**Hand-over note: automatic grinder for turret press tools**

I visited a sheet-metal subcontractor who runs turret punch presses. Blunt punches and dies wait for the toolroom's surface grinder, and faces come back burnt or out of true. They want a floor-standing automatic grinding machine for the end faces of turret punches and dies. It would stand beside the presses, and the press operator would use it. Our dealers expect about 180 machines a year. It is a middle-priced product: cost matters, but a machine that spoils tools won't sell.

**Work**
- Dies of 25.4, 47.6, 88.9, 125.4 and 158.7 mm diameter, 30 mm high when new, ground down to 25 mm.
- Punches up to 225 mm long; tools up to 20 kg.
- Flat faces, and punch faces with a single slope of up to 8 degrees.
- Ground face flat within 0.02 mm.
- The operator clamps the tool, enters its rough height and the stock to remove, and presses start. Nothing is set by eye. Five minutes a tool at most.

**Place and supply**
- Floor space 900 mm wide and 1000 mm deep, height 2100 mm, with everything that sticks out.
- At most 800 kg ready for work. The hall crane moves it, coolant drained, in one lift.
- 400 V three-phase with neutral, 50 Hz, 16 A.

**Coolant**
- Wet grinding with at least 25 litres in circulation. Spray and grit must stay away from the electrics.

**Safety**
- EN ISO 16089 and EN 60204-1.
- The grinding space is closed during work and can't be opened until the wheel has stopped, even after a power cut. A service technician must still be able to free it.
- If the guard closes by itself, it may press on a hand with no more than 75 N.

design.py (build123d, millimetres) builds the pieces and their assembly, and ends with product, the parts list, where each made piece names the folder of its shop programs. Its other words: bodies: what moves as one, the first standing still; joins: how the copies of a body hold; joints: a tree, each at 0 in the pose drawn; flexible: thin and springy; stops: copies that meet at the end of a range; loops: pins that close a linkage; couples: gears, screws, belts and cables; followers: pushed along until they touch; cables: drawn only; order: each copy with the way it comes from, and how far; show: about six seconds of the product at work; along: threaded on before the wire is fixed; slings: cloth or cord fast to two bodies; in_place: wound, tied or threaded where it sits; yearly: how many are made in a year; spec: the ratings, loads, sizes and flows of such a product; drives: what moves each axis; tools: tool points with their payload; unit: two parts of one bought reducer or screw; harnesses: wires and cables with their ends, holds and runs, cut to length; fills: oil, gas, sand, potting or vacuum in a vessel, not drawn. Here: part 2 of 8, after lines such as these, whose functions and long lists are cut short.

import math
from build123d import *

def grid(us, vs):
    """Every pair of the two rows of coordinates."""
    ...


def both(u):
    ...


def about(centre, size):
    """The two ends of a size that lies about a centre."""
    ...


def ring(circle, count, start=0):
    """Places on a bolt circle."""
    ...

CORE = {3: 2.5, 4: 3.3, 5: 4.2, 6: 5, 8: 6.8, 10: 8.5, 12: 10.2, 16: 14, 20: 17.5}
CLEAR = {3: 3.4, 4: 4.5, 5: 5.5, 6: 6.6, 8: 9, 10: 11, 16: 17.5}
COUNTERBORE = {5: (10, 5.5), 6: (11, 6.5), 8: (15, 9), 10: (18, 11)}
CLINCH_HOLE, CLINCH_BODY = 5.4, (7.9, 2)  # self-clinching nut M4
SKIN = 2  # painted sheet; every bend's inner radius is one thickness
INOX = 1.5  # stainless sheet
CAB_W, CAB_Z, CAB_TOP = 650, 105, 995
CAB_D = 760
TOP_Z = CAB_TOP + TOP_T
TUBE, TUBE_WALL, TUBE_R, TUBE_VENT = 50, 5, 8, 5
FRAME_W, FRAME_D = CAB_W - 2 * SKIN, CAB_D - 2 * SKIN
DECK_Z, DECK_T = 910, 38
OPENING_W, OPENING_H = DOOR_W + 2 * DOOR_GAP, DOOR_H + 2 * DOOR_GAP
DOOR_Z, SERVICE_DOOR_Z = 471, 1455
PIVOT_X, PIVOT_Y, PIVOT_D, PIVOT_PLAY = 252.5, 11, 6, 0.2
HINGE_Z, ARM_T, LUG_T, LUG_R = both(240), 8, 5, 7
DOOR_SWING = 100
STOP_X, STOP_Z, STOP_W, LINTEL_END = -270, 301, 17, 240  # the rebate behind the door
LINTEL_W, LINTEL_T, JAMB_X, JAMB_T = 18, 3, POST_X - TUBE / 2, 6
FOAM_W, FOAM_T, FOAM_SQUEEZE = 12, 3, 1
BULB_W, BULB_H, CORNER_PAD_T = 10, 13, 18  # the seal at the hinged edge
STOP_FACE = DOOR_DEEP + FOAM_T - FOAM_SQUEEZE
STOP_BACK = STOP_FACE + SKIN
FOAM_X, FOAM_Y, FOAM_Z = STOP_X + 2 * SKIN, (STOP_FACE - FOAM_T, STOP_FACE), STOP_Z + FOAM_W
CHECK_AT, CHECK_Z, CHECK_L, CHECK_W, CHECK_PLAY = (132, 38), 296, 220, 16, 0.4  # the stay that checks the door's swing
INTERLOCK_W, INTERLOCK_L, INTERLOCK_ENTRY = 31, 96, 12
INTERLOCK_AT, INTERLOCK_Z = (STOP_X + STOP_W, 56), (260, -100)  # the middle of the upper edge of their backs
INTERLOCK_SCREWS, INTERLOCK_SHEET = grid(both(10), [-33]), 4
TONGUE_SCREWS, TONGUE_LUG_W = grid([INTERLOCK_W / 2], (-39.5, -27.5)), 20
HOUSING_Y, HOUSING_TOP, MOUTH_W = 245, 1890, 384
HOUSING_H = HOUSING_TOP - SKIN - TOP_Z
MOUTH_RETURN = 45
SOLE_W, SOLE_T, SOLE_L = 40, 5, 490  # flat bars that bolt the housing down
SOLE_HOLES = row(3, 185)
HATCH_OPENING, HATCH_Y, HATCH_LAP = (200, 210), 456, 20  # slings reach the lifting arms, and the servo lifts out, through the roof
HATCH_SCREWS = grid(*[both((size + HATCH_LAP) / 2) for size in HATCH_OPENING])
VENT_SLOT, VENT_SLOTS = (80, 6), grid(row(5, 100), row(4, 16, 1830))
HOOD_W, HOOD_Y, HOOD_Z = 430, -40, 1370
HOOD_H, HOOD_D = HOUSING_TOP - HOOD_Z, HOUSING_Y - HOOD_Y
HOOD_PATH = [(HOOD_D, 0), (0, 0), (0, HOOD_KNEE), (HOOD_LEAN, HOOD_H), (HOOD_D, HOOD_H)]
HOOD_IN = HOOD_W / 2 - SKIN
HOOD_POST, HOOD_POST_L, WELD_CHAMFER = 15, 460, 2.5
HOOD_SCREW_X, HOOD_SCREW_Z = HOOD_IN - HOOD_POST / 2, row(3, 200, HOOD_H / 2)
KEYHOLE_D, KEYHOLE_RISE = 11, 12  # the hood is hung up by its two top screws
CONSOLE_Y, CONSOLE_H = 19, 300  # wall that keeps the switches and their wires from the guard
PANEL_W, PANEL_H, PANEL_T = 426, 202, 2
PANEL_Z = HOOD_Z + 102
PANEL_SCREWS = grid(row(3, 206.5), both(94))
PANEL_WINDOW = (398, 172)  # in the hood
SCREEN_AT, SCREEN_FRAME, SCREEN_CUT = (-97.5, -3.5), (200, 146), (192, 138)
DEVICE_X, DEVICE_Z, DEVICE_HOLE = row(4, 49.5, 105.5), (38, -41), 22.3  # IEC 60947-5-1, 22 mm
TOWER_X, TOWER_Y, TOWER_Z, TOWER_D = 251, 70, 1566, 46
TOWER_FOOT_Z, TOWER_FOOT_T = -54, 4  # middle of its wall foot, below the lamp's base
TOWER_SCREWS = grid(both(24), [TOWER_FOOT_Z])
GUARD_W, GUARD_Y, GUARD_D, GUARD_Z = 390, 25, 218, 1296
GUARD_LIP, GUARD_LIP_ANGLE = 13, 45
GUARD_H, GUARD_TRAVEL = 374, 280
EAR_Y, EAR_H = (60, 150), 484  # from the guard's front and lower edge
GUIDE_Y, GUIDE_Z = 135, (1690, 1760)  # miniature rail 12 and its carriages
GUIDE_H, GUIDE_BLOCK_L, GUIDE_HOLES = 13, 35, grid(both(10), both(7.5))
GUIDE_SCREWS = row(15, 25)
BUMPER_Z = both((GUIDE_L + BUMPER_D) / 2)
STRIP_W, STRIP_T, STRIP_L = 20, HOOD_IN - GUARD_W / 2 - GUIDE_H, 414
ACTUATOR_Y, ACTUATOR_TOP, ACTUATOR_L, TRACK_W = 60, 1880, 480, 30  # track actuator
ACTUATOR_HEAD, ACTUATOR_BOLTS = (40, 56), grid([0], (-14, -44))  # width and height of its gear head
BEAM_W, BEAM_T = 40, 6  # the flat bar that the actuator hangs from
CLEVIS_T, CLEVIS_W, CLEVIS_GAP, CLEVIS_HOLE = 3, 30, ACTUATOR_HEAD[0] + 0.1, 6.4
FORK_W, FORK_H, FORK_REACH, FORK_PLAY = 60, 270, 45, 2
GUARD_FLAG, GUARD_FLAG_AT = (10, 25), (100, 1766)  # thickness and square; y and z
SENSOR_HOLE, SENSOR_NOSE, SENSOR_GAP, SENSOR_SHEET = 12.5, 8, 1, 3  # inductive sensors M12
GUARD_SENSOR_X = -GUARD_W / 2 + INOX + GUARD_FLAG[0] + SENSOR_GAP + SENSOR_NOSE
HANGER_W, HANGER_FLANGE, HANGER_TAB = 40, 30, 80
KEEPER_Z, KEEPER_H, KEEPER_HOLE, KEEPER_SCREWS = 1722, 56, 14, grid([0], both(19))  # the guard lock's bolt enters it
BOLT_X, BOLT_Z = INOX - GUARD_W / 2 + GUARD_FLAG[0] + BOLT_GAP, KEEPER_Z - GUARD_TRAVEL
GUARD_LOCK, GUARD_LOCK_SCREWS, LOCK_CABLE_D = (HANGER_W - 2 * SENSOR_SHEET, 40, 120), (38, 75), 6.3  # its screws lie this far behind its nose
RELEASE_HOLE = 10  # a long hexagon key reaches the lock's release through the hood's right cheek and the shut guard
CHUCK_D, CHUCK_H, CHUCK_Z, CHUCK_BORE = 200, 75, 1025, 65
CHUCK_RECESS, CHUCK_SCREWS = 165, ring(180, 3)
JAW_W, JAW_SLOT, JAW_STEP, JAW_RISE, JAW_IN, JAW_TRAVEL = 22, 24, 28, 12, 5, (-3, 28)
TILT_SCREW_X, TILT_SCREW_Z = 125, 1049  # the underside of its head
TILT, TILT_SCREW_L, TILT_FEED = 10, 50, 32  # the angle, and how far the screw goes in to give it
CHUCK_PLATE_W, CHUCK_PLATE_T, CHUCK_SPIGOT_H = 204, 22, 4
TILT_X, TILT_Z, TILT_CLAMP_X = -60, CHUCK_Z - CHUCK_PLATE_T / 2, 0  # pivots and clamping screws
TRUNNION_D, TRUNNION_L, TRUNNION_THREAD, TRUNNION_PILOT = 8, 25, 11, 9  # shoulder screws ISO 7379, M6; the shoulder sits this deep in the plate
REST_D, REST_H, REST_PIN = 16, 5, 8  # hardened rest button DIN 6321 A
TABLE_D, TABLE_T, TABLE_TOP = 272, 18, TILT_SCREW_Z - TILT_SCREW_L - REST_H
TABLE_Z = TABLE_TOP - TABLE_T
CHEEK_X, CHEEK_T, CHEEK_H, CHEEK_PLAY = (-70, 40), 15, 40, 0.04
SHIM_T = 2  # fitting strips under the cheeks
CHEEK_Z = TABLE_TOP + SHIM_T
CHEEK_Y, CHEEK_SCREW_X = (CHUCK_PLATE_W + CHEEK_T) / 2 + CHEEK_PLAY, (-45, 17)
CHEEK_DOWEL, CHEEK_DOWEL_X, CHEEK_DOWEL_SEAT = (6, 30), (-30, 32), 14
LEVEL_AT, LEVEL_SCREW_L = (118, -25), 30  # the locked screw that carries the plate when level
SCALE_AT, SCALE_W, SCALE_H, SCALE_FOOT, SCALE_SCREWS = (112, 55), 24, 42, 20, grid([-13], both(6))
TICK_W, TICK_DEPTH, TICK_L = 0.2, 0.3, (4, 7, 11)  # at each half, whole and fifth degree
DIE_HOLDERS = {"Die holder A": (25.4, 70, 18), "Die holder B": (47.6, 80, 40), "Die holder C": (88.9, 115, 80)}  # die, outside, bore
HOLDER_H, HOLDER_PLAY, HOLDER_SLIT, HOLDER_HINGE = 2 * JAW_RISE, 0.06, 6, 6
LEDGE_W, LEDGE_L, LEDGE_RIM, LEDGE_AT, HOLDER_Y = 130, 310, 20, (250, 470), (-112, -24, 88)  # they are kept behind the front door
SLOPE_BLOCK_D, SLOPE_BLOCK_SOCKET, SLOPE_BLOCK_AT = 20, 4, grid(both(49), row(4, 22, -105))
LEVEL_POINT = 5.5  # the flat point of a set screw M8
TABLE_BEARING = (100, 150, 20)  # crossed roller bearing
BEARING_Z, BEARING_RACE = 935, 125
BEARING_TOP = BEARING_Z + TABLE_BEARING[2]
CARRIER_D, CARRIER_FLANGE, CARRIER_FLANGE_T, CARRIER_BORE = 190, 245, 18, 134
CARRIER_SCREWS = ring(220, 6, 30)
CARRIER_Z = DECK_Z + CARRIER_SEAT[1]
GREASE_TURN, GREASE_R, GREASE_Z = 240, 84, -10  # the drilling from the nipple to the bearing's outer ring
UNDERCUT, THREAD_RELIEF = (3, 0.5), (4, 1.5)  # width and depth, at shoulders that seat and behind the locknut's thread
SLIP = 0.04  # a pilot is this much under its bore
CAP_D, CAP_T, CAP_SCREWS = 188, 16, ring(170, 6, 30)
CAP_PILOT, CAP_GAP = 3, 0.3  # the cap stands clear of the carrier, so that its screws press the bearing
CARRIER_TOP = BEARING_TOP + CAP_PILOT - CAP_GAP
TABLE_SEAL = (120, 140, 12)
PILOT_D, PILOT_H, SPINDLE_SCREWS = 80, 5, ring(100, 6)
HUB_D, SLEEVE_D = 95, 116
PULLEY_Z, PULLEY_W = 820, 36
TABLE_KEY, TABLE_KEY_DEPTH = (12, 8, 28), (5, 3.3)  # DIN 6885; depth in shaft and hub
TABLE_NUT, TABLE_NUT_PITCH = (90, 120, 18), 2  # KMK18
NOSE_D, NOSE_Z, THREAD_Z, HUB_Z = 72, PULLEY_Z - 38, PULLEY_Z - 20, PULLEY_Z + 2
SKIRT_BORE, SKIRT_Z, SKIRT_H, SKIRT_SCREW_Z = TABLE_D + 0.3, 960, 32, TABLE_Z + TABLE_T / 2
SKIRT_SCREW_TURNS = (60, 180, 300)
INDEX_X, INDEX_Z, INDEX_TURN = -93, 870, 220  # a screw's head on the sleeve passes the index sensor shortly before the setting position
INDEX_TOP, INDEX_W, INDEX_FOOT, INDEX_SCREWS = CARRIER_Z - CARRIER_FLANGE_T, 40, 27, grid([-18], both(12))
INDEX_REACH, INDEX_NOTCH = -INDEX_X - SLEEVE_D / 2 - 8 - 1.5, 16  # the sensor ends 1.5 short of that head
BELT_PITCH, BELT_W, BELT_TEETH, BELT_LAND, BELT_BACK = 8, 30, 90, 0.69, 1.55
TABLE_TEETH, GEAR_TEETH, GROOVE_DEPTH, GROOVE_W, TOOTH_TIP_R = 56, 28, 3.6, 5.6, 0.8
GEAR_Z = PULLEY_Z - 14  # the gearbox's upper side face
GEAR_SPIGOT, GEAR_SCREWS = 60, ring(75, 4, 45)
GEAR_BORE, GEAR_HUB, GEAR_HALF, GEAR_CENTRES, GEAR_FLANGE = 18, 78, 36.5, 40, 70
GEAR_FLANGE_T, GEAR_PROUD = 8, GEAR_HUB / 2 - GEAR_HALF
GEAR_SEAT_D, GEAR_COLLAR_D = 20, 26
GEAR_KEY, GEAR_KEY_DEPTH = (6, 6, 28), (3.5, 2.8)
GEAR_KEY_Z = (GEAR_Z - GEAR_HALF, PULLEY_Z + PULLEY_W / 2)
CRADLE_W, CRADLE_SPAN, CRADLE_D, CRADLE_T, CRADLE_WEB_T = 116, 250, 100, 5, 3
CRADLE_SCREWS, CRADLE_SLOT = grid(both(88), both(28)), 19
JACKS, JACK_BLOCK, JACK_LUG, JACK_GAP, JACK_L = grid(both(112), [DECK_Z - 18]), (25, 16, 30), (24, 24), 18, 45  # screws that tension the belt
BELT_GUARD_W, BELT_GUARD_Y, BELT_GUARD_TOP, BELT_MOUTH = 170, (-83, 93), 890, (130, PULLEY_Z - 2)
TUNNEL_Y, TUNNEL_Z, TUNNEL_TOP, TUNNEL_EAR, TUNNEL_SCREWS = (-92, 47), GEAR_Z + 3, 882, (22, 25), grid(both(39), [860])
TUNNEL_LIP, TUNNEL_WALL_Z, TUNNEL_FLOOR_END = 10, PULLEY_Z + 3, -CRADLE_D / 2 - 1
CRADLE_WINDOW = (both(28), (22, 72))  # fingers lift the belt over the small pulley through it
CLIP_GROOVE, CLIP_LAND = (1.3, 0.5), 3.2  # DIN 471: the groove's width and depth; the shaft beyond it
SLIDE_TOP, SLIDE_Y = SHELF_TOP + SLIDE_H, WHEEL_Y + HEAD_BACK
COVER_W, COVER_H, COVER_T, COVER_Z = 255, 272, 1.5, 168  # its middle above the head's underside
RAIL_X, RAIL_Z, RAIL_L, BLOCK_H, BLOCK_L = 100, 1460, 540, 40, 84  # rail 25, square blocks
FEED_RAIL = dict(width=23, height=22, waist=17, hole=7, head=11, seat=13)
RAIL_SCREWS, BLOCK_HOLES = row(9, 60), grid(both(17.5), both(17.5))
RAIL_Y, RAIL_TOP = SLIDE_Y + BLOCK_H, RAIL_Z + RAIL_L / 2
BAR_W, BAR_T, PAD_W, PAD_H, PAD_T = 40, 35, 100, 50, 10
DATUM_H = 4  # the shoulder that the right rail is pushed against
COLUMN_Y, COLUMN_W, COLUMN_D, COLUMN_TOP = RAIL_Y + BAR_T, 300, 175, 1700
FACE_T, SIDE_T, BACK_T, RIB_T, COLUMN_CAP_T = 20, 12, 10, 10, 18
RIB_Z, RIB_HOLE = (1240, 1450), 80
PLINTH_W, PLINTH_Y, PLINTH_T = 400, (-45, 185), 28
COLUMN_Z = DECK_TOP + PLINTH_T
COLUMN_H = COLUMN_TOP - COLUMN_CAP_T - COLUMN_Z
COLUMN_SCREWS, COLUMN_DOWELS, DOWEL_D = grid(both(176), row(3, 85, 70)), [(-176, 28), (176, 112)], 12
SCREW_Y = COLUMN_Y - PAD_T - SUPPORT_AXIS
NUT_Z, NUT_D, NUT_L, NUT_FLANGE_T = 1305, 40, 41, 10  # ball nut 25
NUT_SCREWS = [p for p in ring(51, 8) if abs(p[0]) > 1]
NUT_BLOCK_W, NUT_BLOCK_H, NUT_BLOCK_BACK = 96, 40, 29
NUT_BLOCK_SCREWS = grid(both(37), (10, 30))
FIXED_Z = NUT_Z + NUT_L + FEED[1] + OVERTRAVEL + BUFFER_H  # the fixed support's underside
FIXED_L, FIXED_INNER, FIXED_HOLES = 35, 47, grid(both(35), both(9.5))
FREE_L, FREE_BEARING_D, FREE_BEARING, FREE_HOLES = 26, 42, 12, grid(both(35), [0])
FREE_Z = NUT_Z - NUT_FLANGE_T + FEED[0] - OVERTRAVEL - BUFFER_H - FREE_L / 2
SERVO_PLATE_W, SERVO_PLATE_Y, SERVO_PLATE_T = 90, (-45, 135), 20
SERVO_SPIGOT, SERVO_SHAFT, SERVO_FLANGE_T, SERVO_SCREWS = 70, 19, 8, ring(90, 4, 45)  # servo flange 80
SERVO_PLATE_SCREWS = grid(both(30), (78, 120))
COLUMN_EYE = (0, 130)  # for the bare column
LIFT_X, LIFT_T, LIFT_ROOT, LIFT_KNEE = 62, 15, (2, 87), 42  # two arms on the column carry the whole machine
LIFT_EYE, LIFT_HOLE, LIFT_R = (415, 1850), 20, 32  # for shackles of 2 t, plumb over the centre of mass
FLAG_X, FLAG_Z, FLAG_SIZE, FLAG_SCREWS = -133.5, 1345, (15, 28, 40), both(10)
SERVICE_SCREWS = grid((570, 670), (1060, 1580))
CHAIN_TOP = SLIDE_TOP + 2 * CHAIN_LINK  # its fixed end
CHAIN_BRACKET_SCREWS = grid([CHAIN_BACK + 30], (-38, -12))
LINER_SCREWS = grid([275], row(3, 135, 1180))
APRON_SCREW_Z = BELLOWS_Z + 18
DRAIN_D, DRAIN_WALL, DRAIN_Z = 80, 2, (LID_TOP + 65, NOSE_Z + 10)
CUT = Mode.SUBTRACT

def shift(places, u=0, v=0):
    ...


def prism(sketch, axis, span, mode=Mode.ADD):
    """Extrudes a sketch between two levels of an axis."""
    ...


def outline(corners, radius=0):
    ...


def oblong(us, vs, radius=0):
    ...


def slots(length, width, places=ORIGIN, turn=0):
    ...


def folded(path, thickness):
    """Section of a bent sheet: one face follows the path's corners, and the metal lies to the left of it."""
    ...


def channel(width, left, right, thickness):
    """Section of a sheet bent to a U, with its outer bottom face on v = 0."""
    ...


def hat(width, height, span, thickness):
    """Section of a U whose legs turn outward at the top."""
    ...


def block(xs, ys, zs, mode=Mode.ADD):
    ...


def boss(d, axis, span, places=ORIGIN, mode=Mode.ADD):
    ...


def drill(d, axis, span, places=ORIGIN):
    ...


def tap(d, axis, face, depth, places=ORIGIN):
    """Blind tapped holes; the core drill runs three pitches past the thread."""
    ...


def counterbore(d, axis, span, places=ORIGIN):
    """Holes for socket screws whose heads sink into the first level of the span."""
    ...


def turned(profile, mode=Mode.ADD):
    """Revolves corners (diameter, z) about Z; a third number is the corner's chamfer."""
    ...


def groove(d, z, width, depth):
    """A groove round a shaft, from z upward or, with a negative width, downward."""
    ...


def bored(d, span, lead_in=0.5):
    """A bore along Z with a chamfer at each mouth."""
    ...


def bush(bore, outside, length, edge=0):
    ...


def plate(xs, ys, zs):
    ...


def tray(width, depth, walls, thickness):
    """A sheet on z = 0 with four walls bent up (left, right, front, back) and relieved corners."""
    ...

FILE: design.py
def make_hinge_arm():
    """About the pivot: it reaches round the door's swinging edge from the post or jamb."""
    root = OPENING_W / 2 + 0.5 - PIVOT_X
    with BuildPart() as arm:
        prism(outline([(root, SKIN - PIVOT_Y), (root + 6, SKIN - PIVOT_Y), (root + 6, 23), (-16, 23), (-16, 6), (-5, -4), (1, 5), (-8, 12), (-8, 15.5), (root, 15.5)]), "Z", (-ARM_T, 0))
        boss(2 * LUG_R, "Z", (-ARM_T, 0))
        drill(PIVOT_D + PIVOT_PLAY, "Z", (-ARM_T, 0))
    return arm.part


def make_door_lug():
    with BuildPart() as lug:
        prism(outline([(-30, SKIN - PIVOT_Y), (LUG_R, SKIN - PIVOT_Y), (LUG_R, 0), (0, LUG_R), (-18, LUG_R), (-30, -4)]), "Z", (0, LUG_T))
        boss(2 * LUG_R, "Z", (0, LUG_T))
        drill(PIVOT_D, "Z", (0, LUG_T))
    return lug.part


def rebate(width, thickness):
    """Section of the strips that stand behind an opening's edge."""
    return folded([(width, STOP_FACE + thickness), (0, STOP_FACE + thickness), (0, SKIN)], thickness)


def make_door_stop():
    """The door shuts on the foam before it, and the lock's cam turns in behind it."""
    with BuildPart() as stop:
        prism(rebate(STOP_W, SKIN), "Z", both(STOP_Z))
    return stop.part


def make_door_lintel():
    """It takes the stay's pull to both posts. Its rebate ends where the door's hinged edge swings in."""
    with BuildPart() as lintel:
        prism(rebate(LINTEL_W, LINTEL_T), "Z", both(JAMB_X))
        block((0, LINTEL_W), (STOP_FACE - LINTEL_T - 0.5, STOP_FACE + LINTEL_T), (LINTEL_END, JAMB_X), CUT)
    return lintel.part


def stay_pin_x(swing):
    """Where the stay's sliding pin lies along the door."""
    u, v, turn = CHECK_AT[0] - PIVOT_X, CHECK_AT[1] - PIVOT_Y, math.radians(swing)
    along, off = u * math.cos(turn) + v * math.sin(turn), v * math.cos(turn) - u * math.sin(turn)
    return round(PIVOT_X + along - math.sqrt(CHECK_L**2 - (off - v) ** 2), 1)


def make_door_stay():
    """About its pin on the frame. That one is loose and clipped; the sliding pin is driven into it on the bench."""
    span = (-SKIN - CHECK_PLAY - LUG_T, -SKIN - CHECK_PLAY)
    with BuildPart() as stay:
        prism(slots(CHECK_L + CHECK_W, CHECK_W, [(-CHECK_L / 2, 0)]), "Z", span)
        drill(PIVOT_D, "Z", span, grid((0, -CHECK_L), [0]))
    return stay.part


def make_stay_track():
    """It stiffens the door's top; the end of its slot is the door's stop."""
    shut, wide = stay_pin_x(0) - PIVOT_D, stay_pin_x(DOOR_SWING) + PIVOT_D / 2
    with BuildPart() as track:
        prism(folded([(CHECK_AT[1] + 14, 0), (SKIN, 0), (SKIN, -25)], SKIN), "X", (round(shut) - 80, round(wide) + 14))
        prism(slots(wide - shut, PIVOT_D + CHECK_PLAY, [((shut + wide) / 2, CHECK_AT[1])]), "Z", (-SKIN, 0), CUT)
    return track.part


def make_stay_lug():
    """About the stay's pin; it hangs on the lintel's back."""
    root = STOP_FACE + LINTEL_T - CHECK_AT[1]
    with BuildPart() as lug:
        prism(folded([(root, 17), (root, -SKIN), (10, -SKIN)], SKIN), "X", (-15, 45))
        drill(PIVOT_D + CHECK_PLAY, "Z", (-SKIN, 0))
    return lug.part


def make_interlock_bracket():
    """From the top of the switch's back. Its short leg is welded behind the door stop."""
    root, level = STOP_BACK - INTERLOCK_AT[1], INTERLOCK_SCREWS[0][1]
    with BuildPart() as bracket:
        prism(folded([(-STOP_W, root), (0, root), (0, INTERLOCK_W / 2 + 3)], INTERLOCK_SHEET), "Z", (2 * level, 0))
        drill(4, "X", (-INTERLOCK_SHEET, 0), INTERLOCK_SCREWS)
    return bracket.part


def make_tongue_lug():
    """It stands on the door's skin, under the switch's tongue."""
    with BuildPart() as lug:
        block(about(INTERLOCK_W / 2, TONGUE_LUG_W), (SKIN - INTERLOCK_AT[1], -INTERLOCK_W / 2 - 5), (-LUG_T, 0))
        fillet(lug.edges().filter_by(Axis.Z).group_by(Axis.Y)[-1], 3)
        drill(4, "Z", (-LUG_T, 0), TONGUE_SCREWS)
    return lug.part


def make_door_strip():
    """Foam tape on stop and lintel."""
    with BuildPart() as strip:
        block((FOAM_X, FOAM_X + FOAM_W), FOAM_Y, (-STOP_Z, FOAM_Z))
        block((FOAM_X, LINTEL_END), FOAM_Y, (FOAM_Z - FOAM_W, FOAM_Z))
    return strip.part


def make_door_gasket():
    """The electrics door also seals on the floor's sill."""
    with BuildPart() as gasket:
        add(make_door_strip())
        mirror(about=Plane.XY)
    return gasket.part


def make_hinge_seal():
    """A D section of foam on the hinge post, notched round the hinge arms. The door's rim presses it in by a quarter."""
    with BuildPart() as seal:
        prism(slots(2 * BULB_H, BULB_W) & oblong((-BULB_H, 0), both(BULB_W)), "Z", both(STOP_Z))
        for z in HINGE_Z:
            block((OPENING_W / 2 + 0.5 - JAMB_X, 0), both(BULB_W), (z - ARM_T, z), CUT)
    return seal.part


def make_corner_pad():
    """Soft foam closes the corner that the door's edge swings into."""
    return plate((LINTEL_END, JAMB_X), (FOAM_Y[0], FOAM_Y[0] + CORNER_PAD_T), both((LINTEL_W - LINTEL_T) / 2))


# ======== Rear housing, hood and panel


def make_right_housing_side():
    hood_screws = shift(grid([HOOD_SCREW_X], HOOD_SCREW_Z), 0, HOOD_Z - TOP_Z)
    with BuildPart() as side:
        prism(folded([(MOUTH_W / 2, MOUTH_RETURN), (MOUTH_W / 2, 0), (CAB_W / 2, 0), (CAB_W / 2, CAB_D - HOUSING_Y)], SKIN), "Z", (0, HOUSING_H))
        drill(CLEAR[6], "Y", (0, SKIN), hood_screws[:-1])
        prism(slots(KEYHOLE_RISE + CLEAR[6], CLEAR[6], shift(hood_screws[-1:], 0, KEYHOLE_RISE / 2), 90), "Y", (0, SKIN), CUT)
        drill(KEYHOLE_D, "Y", (0, SKIN), shift(hood_screws[-1:], 0, KEYHOLE_RISE))
        drill(CLINCH_HOLE, "X", (MOUTH_W / 2, MOUTH_W / 2 + SKIN), shift(LINER_SCREWS, -HOUSING_Y, -TOP_Z))
    return side.part


def make_left_housing_side():
    with BuildPart() as side:
        mirror(make_right_housing_side(), about=Plane.YZ)
    return side.part


def make_housing_back():
    with BuildPart() as back:
        block(both(FRAME_W / 2), (0, SKIN), (0, HOUSING_H))
        prism(oblong(both(OPENING_W / 2), about(SERVICE_DOOR_Z - TOP_Z, OPENING_H), 2), "Y", (0, SKIN), CUT)
        prism(slots(*VENT_SLOT, shift(VENT_SLOTS, 0, -TOP_Z)), "Y", (0, SKIN), CUT)
    return back.part


def make_housing_roof():
    with BuildPart() as roof:
        block(both(CAB_W / 2), (0, CAB_D - HOUSING_Y), (0, SKIN))
        fillet(roof.edges().filter_by(Axis.Z).group_by(Axis.Y)[0], 2 * SKIN)
        prism(oblong(both(HATCH_OPENING[0] / 2), about(HATCH_Y - HOUSING_Y, HATCH_OPENING[1]), 10), "Z", (0, SKIN), CUT)
        drill(CLINCH_HOLE, "Z", (0, SKIN), shift(HATCH_SCREWS, 0, HATCH_Y - HOUSING_Y))
    return roof.part


def make_roof_hatch():
    with BuildPart() as hatch:
        prism(oblong(*[both(size / 2 + HATCH_LAP) for size in HATCH_OPENING], 10), "Z", (0, COVER_T))
        drill(CLEAR[4], "Z", (0, COVER_T), HATCH_SCREWS)
    return hatch.part


def make_door_jamb():
    """A flat bar on edge beside the service door, from the roof down. It takes the hinges' and the lintel's loads off the skin."""
    return plate(both(JAMB_T / 2), (0, TUBE), (2 * SOLE_T - HOUSING_H, 0))


def make_housing_sole():
    with BuildPart() as sole:
        block(both(SOLE_W / 2), both(SOLE_L / 2), (0, SOLE_T))
        drill(CLEAR[8], "Z", (0, SOLE_T), grid([0], SOLE_HOLES))
    return sole.part


def make_hood():
    """From its lower front edge: sill, front and roof in one strip."""
    middle = PANEL_Z - HOOD_Z
    with BuildPart() as hood:
        prism(folded(HOOD_PATH[::-1], SKIN), "X", both(HOOD_IN))
        block(both(GUARD_W / 2 + 2), (GUARD_Y - HOOD_Y - 3, HOOD_D), (0, SKIN), CUT)
        prism(oblong(both(PANEL_WINDOW[0] / 2), about(middle, PANEL_WINDOW[1]), 3), "Y", (0, SKIN), CUT)
        drill(CLINCH_HOLE, "Y", (0, SKIN), shift(PANEL_SCREWS, 0, middle))
    return hood.part


def make_left_hood_cheek():
    with BuildPart() as cheek:
        prism(outline(HOOD_PATH), "X", both(SKIN / 2))
        fillet(cheek.edges().filter_by(Axis.X).sort_by(Axis.Y)[:3], 2 * SKIN)
    return cheek.part


def make_right_hood_cheek():
    tower = (TOWER_Y - HOOD_Y, TOWER_Z - HOOD_Z)
    with BuildPart() as cheek:
        add(make_left_hood_cheek())
        drill(CLINCH_HOLE, "X", both(SKIN / 2), shift(TOWER_SCREWS, *tower))
        drill(12, "X", both(SKIN / 2), shift([(0, TOWER_FOOT_Z)], *tower))
        drill(RELEASE_HOLE, "X", both(SKIN / 2), [(GUARD_FLAG_AT[0] - HOOD_Y, BOLT_Z - HOOD_Z)])
    return cheek.part


def make_hood_post():
    """Its back seats on the housing, so the weld to the cheek lies in a chamfer and is dressed flush."""
    with BuildPart() as post:
        block(both(HOOD_POST / 2), (-HOOD_POST, 0), about(HOOD_H / 2, HOOD_POST_L))
        chamfer(post.edges().filter_by(Axis.Z).group_by(Axis.Y)[-1], WELD_CHAMFER)
        drill(6, "Y", (-HOOD_POST, 0), grid([0], HOOD_SCREW_Z))
    return post.part


def make_console_wall():
    return plate(both(HOOD_IN), (0, SKIN), (0, CONSOLE_H))


def make_control_panel():
    through = (-PANEL_T, 0)
    with BuildPart() as panel:
        prism(oblong(both(PANEL_W / 2), both(PANEL_H / 2), 2), "Z", through)
        block(about(SCREEN_AT[0], SCREEN_CUT[0]), about(SCREEN_AT[1], SCREEN_CUT[1]), through, CUT)
        drill(DEVICE_HOLE, "Z", through, grid(DEVICE_X, DEVICE_Z))
        drill(CLEAR[4], "Z", through, PANEL_SCREWS)
    return panel.part


# ======== Lifting guard


def drip_lip(length):
    """A mitred lip that hangs from a wall on y = 0 to INOX and turns in toward +y."""
    taper = GUARD_LIP * math.sin(math.radians(GUARD_LIP_ANGLE))
    bend = Axis((0, 2 * INOX, 0), (1, 0, 0))
    with BuildPart() as flap:
        prism(outline([(-length / 2, 0), (taper - length / 2, -GUARD_LIP), (length / 2 - taper, -GUARD_LIP), (length / 2, 0)]), "Y", (0, INOX))
    with BuildPart() as lip:
        revolve(oblong(both(length / 2), (0, INOX)), bend, GUARD_LIP_ANGLE)
        add(flap.part.rotate(bend, GUARD_LIP_ANGLE))
    return lip.part


def guard_screws():
    return [p for z in GUIDE_Z for p in shift(GUIDE_HOLES, GUIDE_Y, z)]


def make_guard():
    corner = 3 * INOX
    with BuildPart() as guard:
        prism(channel(GUARD_W, GUARD_D, GUARD_D, INOX), "Z", (0, GUARD_H))
        add(drip_lip(GUARD_W - 2 * corner))
        for side in (-1, 1):
            block((side * GUARD_W / 2, side * (GUARD_W / 2 - INOX)), EAR_Y, (GUARD_H, EAR_H))
            add(Pos(side * GUARD_W / 2, (GUARD_D + corner) / 2) * Rot(0, 0, side * 90) * drip_lip(GUARD_D - corner))
        drill(CLEAR[3], "X", both(GUARD_W / 2), shift(guard_screws(), -GUARD_Y, -GUARD_Z))
        drill(CLEAR[5], "X", (-GUARD_W / 2, 0), shift(KEEPER_SCREWS, GUARD_FLAG_AT[0] - GUARD_Y, KEEPER_Z - GUARD_Z))
        drill(RELEASE_HOLE, "X", (0, GUARD_W / 2), [(GUARD_FLAG_AT[0] - GUARD_Y, KEEPER_Z - GUARD_Z)])
    return guard.part


def make_guard_lug():
    """From the guard's inner face. Its fork lies loose on the slider: the actuator lifts the guard, and nowhere in its stroke can push it down."""
    track, notch = ACTUATOR_Y - GUARD_Y - INOX, TRACK_W + 2 * FORK_PLAY
    with BuildPart() as lug:
        prism(folded([(FORK_REACH, CLEVIS_T), (0, CLEVIS_T), (0, -FORK_H)], CLEVIS_T), "X", both(FORK_W / 2))
        prism(oblong(both(notch / 2), about(track, notch), 2), "Z", (0, CLEVIS_T), CUT)
    return lug.part


def make_roof_lug():
    """From the actuator's top; the pair takes its gear head between them."""
    through = both(CLEVIS_T / 2)
    with BuildPart() as lug:
        block(through, both(CLEVIS_W / 2), (-ACTUATOR_HEAD[1], HOUSING_TOP - SKIN - BEAM_T - ACTUATOR_TOP))
        fillet(lug.edges().filter_by(Axis.X).group_by(Axis.Z)[0], 5)
        drill(CLEVIS_HOLE, "X", through, ACTUATOR_BOLTS)
    return lug.part


def make_hood_beam():
    """It lies under the hood's roof, and takes the actuator's force to both cheeks."""
    return plate(both(HOOD_IN), both(BEAM_W / 2), (-BEAM_T, 0))


def make_guard_flag():
    return plate((0, GUARD_FLAG[0]), both(GUARD_FLAG[1] / 2), both(GUARD_FLAG[1] / 2))


def make_guide_strip():
    with BuildPart() as strip:
        block(both(STRIP_W / 2), both(STRIP_L / 2), (-STRIP_T, 0))
        drill(3, "Z", (-STRIP_T, 0), grid([0], GUIDE_SCREWS))
        drill(4, "Z", (-STRIP_T, 0), grid([0], BUMPER_Z))
    return strip.part


def make_sensor_hanger():
    """An angle that hangs from the hood's roof at z = 0, beside the beam; its tab braces it against the cheek, and its foot carries the guard lock."""
    sensor, bolt = (z - HOUSING_TOP + SKIN for z in (GUARD_FLAG_AT[1], BOLT_Z))
    angle, back = [(0, -HANGER_W / 2), (HANGER_FLANGE, -HANGER_W / 2)], HANGER_W / 2 - SENSOR_SHEET
    screws = shift(grid(GUARD_LOCK_SCREWS, [bolt]), BOLT_X - GUARD_SENSOR_X)
    (low, high), heel, toe, flange = about(bolt, GUARD_LOCK[1]), 3 * SENSOR_SHEET, screws[1][0] + 12, (-HANGER_W / 2, -back)
    with BuildPart() as hanger:
        prism(folded([(0, back - SENSOR_SHEET), *angle], SENSOR_SHEET), "Z", (high + 6, 0))
        prism(folded([(-HOOD_IN - GUARD_SENSOR_X, back), (0, back), *angle], SENSOR_SHEET), "Z", (-HANGER_TAB, 0))
        prism(outline([(heel, low), (toe, low), (toe, high), (heel, high + toe - heel)]), "Y", flange)
        drill(SENSOR_HOLE, "X", (0, SENSOR_SHEET), [(0, sensor)])
        drill(CLEAR[6], "Y", flange, screws)
    return hanger.part


# ======== Rotary table


def make_bearing_carrier():
    """z = 0 is its seat under the deck. Grease goes in at the flange's rim, up the wall and across to the bearing."""
    seat, top, pilot = BEARING_Z - CARRIER_Z, CARRIER_TOP - CARRIER_Z, CARRIER_D - SLIP
    with BuildPart() as carrier:
        turned([(CARRIER_BORE, -CARRIER_FLANGE_T, 1), (CARRIER_FLANGE, -CARRIER_FLANGE_T, 1), (CARRIER_FLANGE, 0, 1), (pilot, 0), (pilot, top, 1),
                (TABLE_BEARING[1] + 1, top), (TABLE_BEARING[1], top - 1), (TABLE_BEARING[1], seat), (CARRIER_BORE, seat, 0.5)])
        groove(pilot, 0, *UNDERCUT)
        drill(CLEAR[10], "Z", (-CARRIER_FLANGE_T, 0), CARRIER_SCREWS)
        tap(6, "Z", top, -14, CAP_SCREWS)
        tap(5, "Z", -CARRIER_FLANGE_T, 11, shift(INDEX_SCREWS, INDEX_X))
        with Locations(Rot(0, 0, GREASE_TURN)):
            for d, axis, face, length, end, place in grease_ways():
                drill(d, axis, (face, face - length), [place])
                drill(CORE[d], axis, (face, end), [place])
    return carrier.part


def grease_ways():
    """Thread, axis, mouth, length of thread, end and place of the three drillings: from the nipple, up the wall, to the bearing."""
    top, race = CARRIER_TOP - CARRIER_Z, BEARING_Z + TABLE_BEARING[2] / 2 - CARRIER_Z
    return [(6, "X", CARRIER_FLANGE / 2, 9, GREASE_R, (0, GREASE_Z)), (8, "Z", top, 8, GREASE_Z - 2.5, (GREASE_R, 0)),
            (4, "X", CARRIER_D / 2, 10, TABLE_BEARING[1] / 2 - 1, (0, race))]


def make_seal_cap():
    """Its pilot clamps the bearing's outer ring, and centres the lip seal."""
    (_, seal_d, seal_w), pilot = TABLE_SEAL, TABLE_BEARING[1] - SLIP
    with BuildPart() as cap:
        turned([(CARRIER_BORE, 0, 0.5), (pilot, 0, 0.5), (pilot, CAP_PILOT), (CAP_D, CAP_PILOT, 0.5), (CAP_D, CAP_T, 1),
                (seal_d + 1, CAP_T), (seal_d, CAP_T - 1), (seal_d, CAP_T - seal_w), (CARRIER_BORE, CAP_T - seal_w)])
        counterbore(6, "Z", (CAP_T, 0), CAP_SCREWS)
    return cap.part


def make_table_spindle():
    """z = 0 is the shoulder on the bearing. Long punches hang in the bore, and coolant drains through it."""
    top, hub_end, thread_end, nose = (z - BEARING_TOP for z in (TABLE_Z, HUB_Z, THREAD_Z, NOSE_Z))
    seat_d, seat_l, hub, pilot = TABLE_BEARING[0], TABLE_BEARING[2] - 1, HUB_D - SLIP, PILOT_D - SLIP
    with BuildPart() as spindle:
        turned([(CHUCK_BORE, nose), (NOSE_D, nose, 1), (NOSE_D, thread_end), (TABLE_NUT[0], thread_end, 1.5), (TABLE_NUT[0], hub_end), (hub, hub_end, 1), (hub, -seat_l),
                (seat_d - 1, -seat_l), (seat_d, 1 - seat_l), (seat_d, 0), (TABLE_SEAL[0] - 2, 0), (TABLE_SEAL[0], 3), (TABLE_SEAL[0], top, 1), (pilot, top), (pilot, top + PILOT_H, 1), (CHUCK_BORE, top + PILOT_H)])
        groove(TABLE_NUT[0], hub_end, -THREAD_RELIEF[0], THREAD_RELIEF[1])
        groove(seat_d, 0, -UNDERCUT[0], UNDERCUT[1])
        tap(8, "Z", top, -13, SPINDLE_SCREWS)
        prism(slots(TABLE_KEY[2], TABLE_KEY[0], [(0, PULLEY_Z + PULLEY_W / 2 - BEARING_TOP)], 90), "X", (HUB_D / 2 - TABLE_KEY_DEPTH[0], HUB_D / 2), CUT)
    return spindle.part


def make_spacer_sleeve():
    """It carries the locknut's force from the pulley to the bearing's inner ring, and the index screw."""
    foot = PULLEY_Z + PULLEY_W
    with BuildPart() as sleeve:
        add(bush(HUB_D + 0.2, SLEEVE_D, BEARING_Z - foot, 1))
        drill(8, "X", (0, SLEEVE_D / 2), [(0, INDEX_Z - foot)])
    return sleeve.part


def make_index_bracket():
    """It hangs under the bearing carrier, and stays there when the belt guard is lowered."""
    sensor = INDEX_Z - INDEX_TOP
    with BuildPart() as bracket:
        prism(folded([(0, sensor - 14), (0, 0), (-INDEX_FOOT, 0)], SENSOR_SHEET), "Y", both(INDEX_W / 2))
        drill(SENSOR_HOLE, "X", (-SENSOR_SHEET, 0), [(0, sensor)])
        drill(CLEAR[5], "Z", (-SENSOR_SHEET, 0), INDEX_SCREWS)
    return bracket.part


def pitch_radius(teeth):
    return teeth * BELT_PITCH / (2 * math.pi)


def tip_diameter(teeth):
    return 2 * (pitch_radius(teeth) - BELT_LAND)


def pulley_grooves(teeth):
    return ring(tip_diameter(teeth) - 2 * GROOVE_DEPTH + GROOVE_W, teeth)


def toothed(teeth):
    """Section of a pulley for a round-tooth belt 8M."""
    with BuildSketch(mode=Mode.PRIVATE) as sketch:
        Circle(tip_diameter(teeth) / 2)
        with Locations(*pulley_grooves(teeth)):
            Circle(GROOVE_W / 2, mode=CUT)
        fillet(sketch.vertices().sort_by_distance((0, 0, 0))[-2 * teeth:], TOOTH_TIP_R)
    return sketch.sketch


def make_table_pulley():
    with BuildPart() as pulley:
        prism(toothed(TABLE_TEETH), "Z", (0, PULLEY_W))
        bored(HUB_D, (0, PULLEY_W), 1)
        block((0, HUB_D / 2 + TABLE_KEY_DEPTH[1]), both(TABLE_KEY[0] / 2), (0, PULLEY_W), CUT)
    return pulley.part


def make_table_plate():
    """It is centred on the spindle's pilot, and carries the tilt fixture."""
    with BuildPart() as table:
        turned([(PILOT_D, 0, 1), (TABLE_D, 0, 1), (TABLE_D, TABLE_T, 1), (CHUCK_BORE, TABLE_T, 3), (CHUCK_BORE, PILOT_H + 1), (PILOT_D, PILOT_H + 1)])
        counterbore(8, "Z", (TABLE_T, 0), SPINDLE_SCREWS)
        drill(6, "Z", (0, TABLE_T), grid(CHEEK_SCREW_X, both(CHEEK_Y)))
        drill(CHEEK_DOWEL[0], "Z", (0, TABLE_T), grid(CHEEK_DOWEL_X, both(CHEEK_Y)))
        drill(REST_PIN, "Z", (0, TABLE_T), [(TILT_SCREW_X, 0), LEVEL_AT])
        tap(4, "Z", TABLE_T, -9, shift(SCALE_SCREWS, *SCALE_AT))
        with Locations(*[Rot(0, 0, a) for a in SKIRT_SCREW_TURNS]):
            tap(4, "X", TABLE_D / 2, -9, [(0, SKIRT_SCREW_Z - TABLE_Z)])
    return table.part

def make_tilt_cheek():
    """A pivot turns in its hole, and a clamping screw rises in its slot; the slot's upper end stops the tilt."""
    height, through = TILT_Z - CHEEK_Z, both(CHEEK_T / 2)
    arm, half = TILT_CLAMP_X - TILT_X, math.radians(TILT / 2)
    middle = (TILT_X + arm * math.cos(half), height + arm * math.sin(half) - 1)
    with BuildPart() as cheek:
        block(CHEEK_X, through, (0, CHEEK_H))
        drill(TRUNNION_D, "Y", through, [(TILT_X, height)])
        prism(slots(2 * arm * math.sin(half) + CLEAR[8] + 1, CLEAR[8], [middle], 90 + TILT / 2), "Y", through, CUT)
        counterbore(6, "Z", (CHEEK_H, 0), grid(CHEEK_SCREW_X, [0]))
        drill(CHEEK_DOWEL[0], "Z", (0, CHEEK_H), grid(CHEEK_DOWEL_X, [0]))
    return cheek.part


def make_cheek_shim():
    """One of the pair is ground thinner at assembly, until the pivots' axis runs square to the table's."""
    with BuildPart() as shim:
        prism(oblong(CHEEK_X, both(CHEEK_T / 2), 1), "Z", (0, SHIM_T))
        drill(CLEAR[6], "Z", (0, SHIM_T), grid(CHEEK_SCREW_X + CHEEK_DOWEL_X, [0]))
    return shim.part


def make_chuck_plate():
    """Back plate for a plain chuck 200. It swings between the cheeks; the tilt screw and the level screw stand in its nose."""
    side, top, spigot = CHUCK_PLATE_W / 2, CHUCK_PLATE_T + CHUCK_SPIGOT_H, CHUCK_RECESS - SLIP
    nose, half = TILT_SCREW_X + 14, [(CHEEK_X[1], side), (-82, side), (-side, 70)]
    with BuildPart() as back:
        prism(outline([(nose, 16), *half, *[(x, -y) for x, y in half[::-1]], (nose - 4, LEVEL_AT[1] - 9)], 8), "Z", (0, CHUCK_PLATE_T))
        turned([(0, 0), (spigot, 0), (spigot, top, 0.3), (0, top)])
        bored(CHUCK_BORE, (0, top))
        counterbore(10, "Z", (0, CHUCK_PLATE_T), CHUCK_SCREWS)
        drill(10, "Z", (0, CHUCK_PLATE_T), [(TILT_SCREW_X, 0)])
        drill(COUNTERBORE[10][0], "Z", (CHUCK_PLATE_T - COUNTERBORE[10][1], CHUCK_PLATE_T), [(TILT_SCREW_X, 0)])
        drill(8, "Z", (0, CHUCK_PLATE_T), [LEVEL_AT])
        for way in (-1, 1):
            drill(TRUNNION_D, "Y", (way * side, way * (side - TRUNNION_PILOT)), [(TILT_X, CHUCK_PLATE_T / 2)])
            tap(6, "Y", way * (side - TRUNNION_PILOT), -way * 13, [(TILT_X, CHUCK_PLATE_T / 2)])
            tap(8, "Y", way * side, -way * 16, [(TILT_CLAMP_X, CHUCK_PLATE_T / 2)])
    return back.part


def scale_ticks():
    """Height and length of each tick: where the chuck plate's lower edge passes the scale."""
    turns = [math.radians(k / 2) for k in range(2 * TILT + 1)]
    return [(TILT_Z - TABLE_TOP + (SCALE_AT[0] - TILT_X) * math.tan(a) - CHUCK_PLATE_T / 2 / math.cos(a), TICK_L[(k % 2 == 0) + (k % 10 == 0)]) for k, a in enumerate(turns)]


def scale_blank():
    with BuildPart() as blank:
        prism(folded([(-SCALE_FOOT, 0), (0, 0), (0, SCALE_H)], INOX), "Y", both(SCALE_W / 2))
        drill(CLEAR[4], "Z", (0, INOX), SCALE_SCREWS)
    return blank.part


def make_tilt_scale():
    """It stands beside the chuck plate's nose, and faces the operator."""
    with BuildPart() as part:
        add(scale_blank())
        for z, length in scale_ticks():
            block((-TICK_DEPTH, 0), (-SCALE_W / 2, length - SCALE_W / 2), about(z, TICK_W), CUT)
    return part.part


def die_holder(die, outside, bore):
    """A slit ring that sits on the jaws' first step; they close it on the die. The die's key goes into the slit."""
    pocket = die + HOLDER_PLAY
    with BuildPart() as holder:
        turned([(bore, 0), (outside, 0, 1), (outside, HOLDER_H, 1), (pocket, HOLDER_H, 1), (pocket, JAW_RISE), (bore, JAW_RISE)])
        prism(slots(outside, HOLDER_SLIT, [(HOLDER_HINGE, 0)]), "Z", (0, HOLDER_H), CUT)
    return holder.part


def make_die_holder_a():
    return die_holder(*DIE_HOLDERS["Die holder A"])


def make_die_holder_b():
    return die_holder(*DIE_HOLDERS["Die holder B"])


def make_die_holder_c():
    return die_holder(*DIE_HOLDERS["Die holder C"])


def slope_block(slope):
    """Its socket goes over the level screw's rest button, and its top carries the edge of that screw's point."""
    turn, socket = math.radians(slope), REST_D + 0.1
    arm, drop = LEVEL_AT[0] - TILT_X - LEVEL_POINT / 2, TILT_Z - TABLE_TOP - REST_H
    top = SLOPE_BLOCK_SOCKET + arm * math.sin(turn) + drop * (1 - math.cos(turn))
    with BuildPart() as part:
        turned([(0, SLOPE_BLOCK_SOCKET), (socket, SLOPE_BLOCK_SOCKET), (socket, 0), (SLOPE_BLOCK_D, 0, 0.5), (SLOPE_BLOCK_D, top, 0.5), (0, top)])
    return part.part


def make_one_degree_block():
    return slope_block(1)


def make_two_degree_block():
    return slope_block(2)


def make_three_degree_block():
    return slope_block(3)


def make_four_degree_block():
    return slope_block(4)


def make_five_degree_block():
    return slope_block(5)


def make_six_degree_block():
    return slope_block(6)


def make_seven_degree_block():
    return slope_block(7)


def make_eight_degree_block():
    return slope_block(8)


def make_holder_ledge():
    with BuildPart() as ledge:
        prism(channel(LEDGE_W, LEDGE_RIM, LEDGE_RIM, SKIN), "Y", both(LEDGE_L / 2))
    return ledge.part


def make_table_skirt():
    """It turns outside the pan's collar and throws the coolant clear of the seal."""
    with BuildPart() as skirt:
        add(bush(SKIRT_BORE, SKIRT_BORE + 2 * INOX, SKIRT_H))
        with Locations(*[Rot(0, 0, a) for a in SKIRT_SCREW_TURNS]):
            drill(CLEAR[4], "X", (0, TABLE_D), [(0, SKIRT_SCREW_Z - SKIRT_Z)])
    return skirt.part


def make_gear_cradle():
    """The gearbox hangs under it; the slots tension the belt."""
    height = DECK_Z - GEAR_Z
    with BuildPart() as cradle:
        prism(hat(CRADLE_W, height, CRADLE_SPAN, CRADLE_T), "Y", both(CRADLE_D / 2))
        drill(GEAR_SPIGOT + 0.4, "Z", (0, CRADLE_T))
        drill(CLEAR[6], "Z", (0, CRADLE_T), GEAR_SCREWS)
        prism(slots(CRADLE_SLOT, CLEAR[8], CRADLE_SCREWS, 90), "Z", (height - CRADLE_T, height), CUT)
        drill(5, "X", both(CRADLE_W / 2), shift(TUNNEL_SCREWS, 0, -GEAR_Z))
        prism(oblong(*CRADLE_WINDOW, 8), "X", (CRADLE_W / 2 - CRADLE_T, CRADLE_W / 2), CUT)
    return cradle.part


def make_cradle_web():
    """It stiffens the cradle, and closes it behind the small pulley."""
    with BuildPart() as web:
        block(both(CRADLE_W / 2 - CRADLE_T), (-CRADLE_WEB_T, 0), (CRADLE_T, DECK_Z - GEAR_Z - 2))
        fillet(web.edges().filter_by(Axis.Y).group_by(Axis.Z)[0], CRADLE_T)
    return web.part


def make_jack_block():
    """It hangs under the deck; its screw pushes the cradle back."""
    width, thickness, height = JACK_BLOCK
    with BuildPart() as part:
        block(both(width / 2), (-thickness, 0), (-height, 0))
        drill(8, "Y", (-thickness, 0), [(0, JACKS[0][1] - DECK_Z)])
    return part.part


def make_jack_lug():
    return plate(both(JACK_LUG[0] / 2), (0, CRADLE_T), (-JACK_LUG[1], 0))


def make_belt_guard():
    """A tray on the drain pipe's mouth that closes round the table's pulley; the belt leaves through its back."""
    height = BELT_GUARD_TOP - DRAIN_Z[1]
    with BuildPart() as guard:
        with Locations((0, sum(BELT_GUARD_Y) / 2)):
            add(tray(BELT_GUARD_W, BELT_GUARD_Y[1] - BELT_GUARD_Y[0], [height] * 4, INOX))
        prism(oblong(both(BELT_MOUTH[0] / 2), (BELT_MOUTH[1] - DRAIN_Z[1], 2 * height), 3), "Y", (BELT_GUARD_Y[1] - INOX, BELT_GUARD_Y[1]), CUT)
        prism(oblong(both(INDEX_NOTCH / 2), (INDEX_Z - INDEX_NOTCH / 2 - DRAIN_Z[1], 2 * height), 6), "X", (-BELT_GUARD_W / 2, INOX - BELT_GUARD_W / 2), CUT)
        drill(DRAIN_D - 2 * DRAIN_WALL, "Z", (0, INOX))
    return guard.part


def make_belt_tunnel():
    """Floor and right wall between the cradle and the belt guard. It comes off to the right and lays the belt open."""
    height, width, front = TUNNEL_TOP - TUNNEL_Z, CRADLE_W + 2 * INOX, TUNNEL_FLOOR_END
    with BuildPart() as tunnel:
        prism(channel(width, TUNNEL_LIP, height, INOX), "Y", TUNNEL_Y)
        prism(channel(width, TUNNEL_LIP, height + TUNNEL_EAR[1], INOX), "Y", (front - TUNNEL_EAR[0], front))  # an ear closes the gap under the deck
        block(both(width / 2), (front, TUNNEL_Y[1]), (0, TUNNEL_LIP), CUT)
        drill(CLEAR[5], "X", both(width / 2), shift(TUNNEL_SCREWS, 0, -TUNNEL_Z))
    return tunnel.part


def make_tunnel_wall():
    """The tunnel's left wall, above the motor. It stays on the cradle for a belt change."""
    height, through = TUNNEL_TOP - TUNNEL_WALL_Z, (-INOX, 0)
    with BuildPart() as wall:
        block(through, TUNNEL_Y, (0, height))
        block(through, (TUNNEL_FLOOR_END - TUNNEL_EAR[0], TUNNEL_FLOOR_END), (0, height + TUNNEL_EAR[1]))
        fillet(wall.edges().filter_by(Axis.X), 2)
        drill(CLEAR[5], "X", through, shift(TUNNEL_SCREWS, 0, -TUNNEL_WALL_Z))
    return wall.part


def make_gear_shaft():
    """z = 0 is the gearbox's side face. Circlips keep the worm wheel and the pulley against its collar."""
    low, collar, top = GEAR_PROUD - GEAR_HUB, PULLEY_Z - GEAR_Z, PULLEY_Z + PULLEY_W - GEAR_Z
    plug, seat, beyond = GEAR_BORE - 0.02, GEAR_SEAT_D - 0.02, CLIP_GROOVE[0] + CLIP_LAND
    with BuildPart() as shaft:
        turned([(0, low - beyond), (plug, low - beyond, 1), (plug, GEAR_PROUD), (GEAR_COLLAR_D, GEAR_PROUD, 0.5), (GEAR_COLLAR_D, collar, 0.5), (seat, collar), (seat, top + beyond, 1), (0, top + beyond)])
        groove(GEAR_BORE, low, -CLIP_GROOVE[0], CLIP_GROOVE[1])
        groove(GEAR_SEAT_D, top, *CLIP_GROOVE)
        for d, z in zip((GEAR_BORE, GEAR_SEAT_D), GEAR_KEY_Z):
            prism(slots(GEAR_KEY[2], GEAR_KEY[0], [(0, z - GEAR_Z)], 90), "X", (d / 2 - GEAR_KEY_DEPTH[0], d / 2), CUT)
    return shaft.part


# ======== Column: y = 0 is the front of its face plate


def make_column_foot():
    with BuildPart() as foot:
        prism(oblong(both(PLINTH_W / 2), PLINTH_Y, 8), "Z", (0, PLINTH_T))
        drill(CLEAR[16], "Z", (0, PLINTH_T), COLUMN_SCREWS)
        drill(DOWEL_D, "Z", (0, PLINTH_T), COLUMN_DOWELS)
    return foot.part


def support_screws():
    return shift(FIXED_HOLES, 0, FIXED_Z + FIXED_L / 2) + shift(FREE_HOLES, 0, FREE_Z)


def make_column_face():
    with BuildPart() as face:
        block(both(COLUMN_W / 2), (0, FACE_T), (0, COLUMN_H))
        drill(8, "Y", (0, FACE_T), shift(support_screws(), 0, -COLUMN_Z))
    return face.part


def column_side(screws):
    with BuildPart() as side:
        block(both(SIDE_T / 2), (FACE_T, COLUMN_D - BACK_T), (0, COLUMN_H))
        drill(6, "X", both(SIDE_T / 2), shift(screws, -COLUMN_Y, -COLUMN_Z))
    return side.part


def make_left_column_side():
    return column_side(SERVICE_SCREWS)


def make_right_column_side():
    return column_side(shift(CHAIN_BRACKET_SCREWS, 0, CHAIN_TOP))


def make_column_back():
    return plate(both(COLUMN_W / 2), (-BACK_T, 0), (0, COLUMN_H))


def make_column_rib():
    ys = (FACE_T, COLUMN_D - BACK_T)
    with BuildPart() as rib:
        block(both(COLUMN_W / 2 - SIDE_T), ys, (0, RIB_T))
        chamfer(rib.edges().filter_by(Axis.Z), 12)  # clear of the long seams
        drill(RIB_HOLE, "Z", (0, RIB_T), [(0, sum(ys) / 2)])
    return rib.part


def make_column_cap():
    with BuildPart() as cap:
        block(both(COLUMN_W / 2), (0, COLUMN_D), (0, COLUMN_CAP_T))
        drill(8, "Z", (0, COLUMN_CAP_T), shift(SERVO_PLATE_SCREWS, 0, SCREW_Y - COLUMN_Y))
        drill(16, "Z", (0, COLUMN_CAP_T), [COLUMN_EYE])
    return cap.part


def make_lifting_arm():
    """From the column's upper front edge. It reaches forward beside the servo, above the head's stroke."""
    (front, back), y, z = LIFT_ROOT, LIFT_EYE[0] - COLUMN_Y, LIFT_EYE[1] - COLUMN_TOP
    (low, high), through = about(z, 2 * LIFT_R), both(LIFT_T / 2)
    with BuildPart() as arm:
        prism(outline([(front, 0), (back, 0), (back, high + front - back), (front, high), (y, high), (y, low), (front - LIFT_KNEE, low), (front, low - LIFT_KNEE)]), "X", through)
        fillet(arm.edges().filter_by(Axis.X).filter_by(lambda edge: edge.center().Z > 1 and edge.center().Y > y + 1), LIFT_R)
        boss(2 * LIFT_R, "X", through, [(y, z)])
        drill(LIFT_HOLE, "X", through, [(y, z)])
    return arm.part


def make_rail_bar():
    """Bed for a profile rail 25."""
    with BuildPart() as bar:
        block(both(BAR_W / 2), (0, BAR_T), (0, RAIL_TOP - COLUMN_Z))
        tap(6, "Y", 0, 15, shift(grid([0], RAIL_SCREWS), 0, RAIL_Z - COLUMN_Z) + [(0, APRON_SCREW_Z - COLUMN_Z)])
    return bar.part


def make_datum_bar():
    with BuildPart() as bar:
        add(make_rail_bar())
        block((FEED_RAIL["width"] / 2, BAR_W / 2), (-DATUM_H, 0), about(RAIL_Z - COLUMN_Z, RAIL_L))
    return bar.part


def support_pad(holes):
    with BuildPart() as pad:
        block(both(PAD_W / 2), (-PAD_T, 0), both(PAD_H / 2))
        drill(CLEAR[8], "Y", (-PAD_T, 0), holes)
    return pad.part


def make_upper_pad():
    return support_pad(FIXED_HOLES)


def make_lower_pad():
    return support_pad(FREE_HOLES)


def make_servo_plate():
    with BuildPart() as part:
        prism(oblong(both(SERVO_PLATE_W / 2), SERVO_PLATE_Y, 6), "Z", (0, SERVO_PLATE_T))
        bored(SERVO_SPIGOT, (0, SERVO_PLATE_T))
        drill(6, "Z", (0, SERVO_PLATE_T), SERVO_SCREWS)
        counterbore(8, "Z", (SERVO_PLATE_T, 0), SERVO_PLATE_SCREWS)
    return part.part


def make_nut_housing():
    front = SLIDE_Y - SCREW_Y
    with BuildPart() as housing:
        block(both(NUT_BLOCK_W / 2), (front, NUT_BLOCK_BACK), (0, NUT_BLOCK_H))
        chamfer(housing.edges().filter_by(Axis.Z).group_by(Axis.Y)[-1], 12)
        bored(NUT_D, (0, NUT_BLOCK_H))
        tap(6, "Z", 0, 14, NUT_SCREWS)
        tap(8, "Y", front, 17, NUT_BLOCK_SCREWS)
    return housing.part


def make_feed_flag():
    width, reach, height = FLAG_SIZE
    with BuildPart() as flag:
        block(both(width / 2), (0, reach), both(height / 2))
        counterbore(5, "Y", (reach, 0), grid([0], FLAG_SCREWS))
    return flag.part
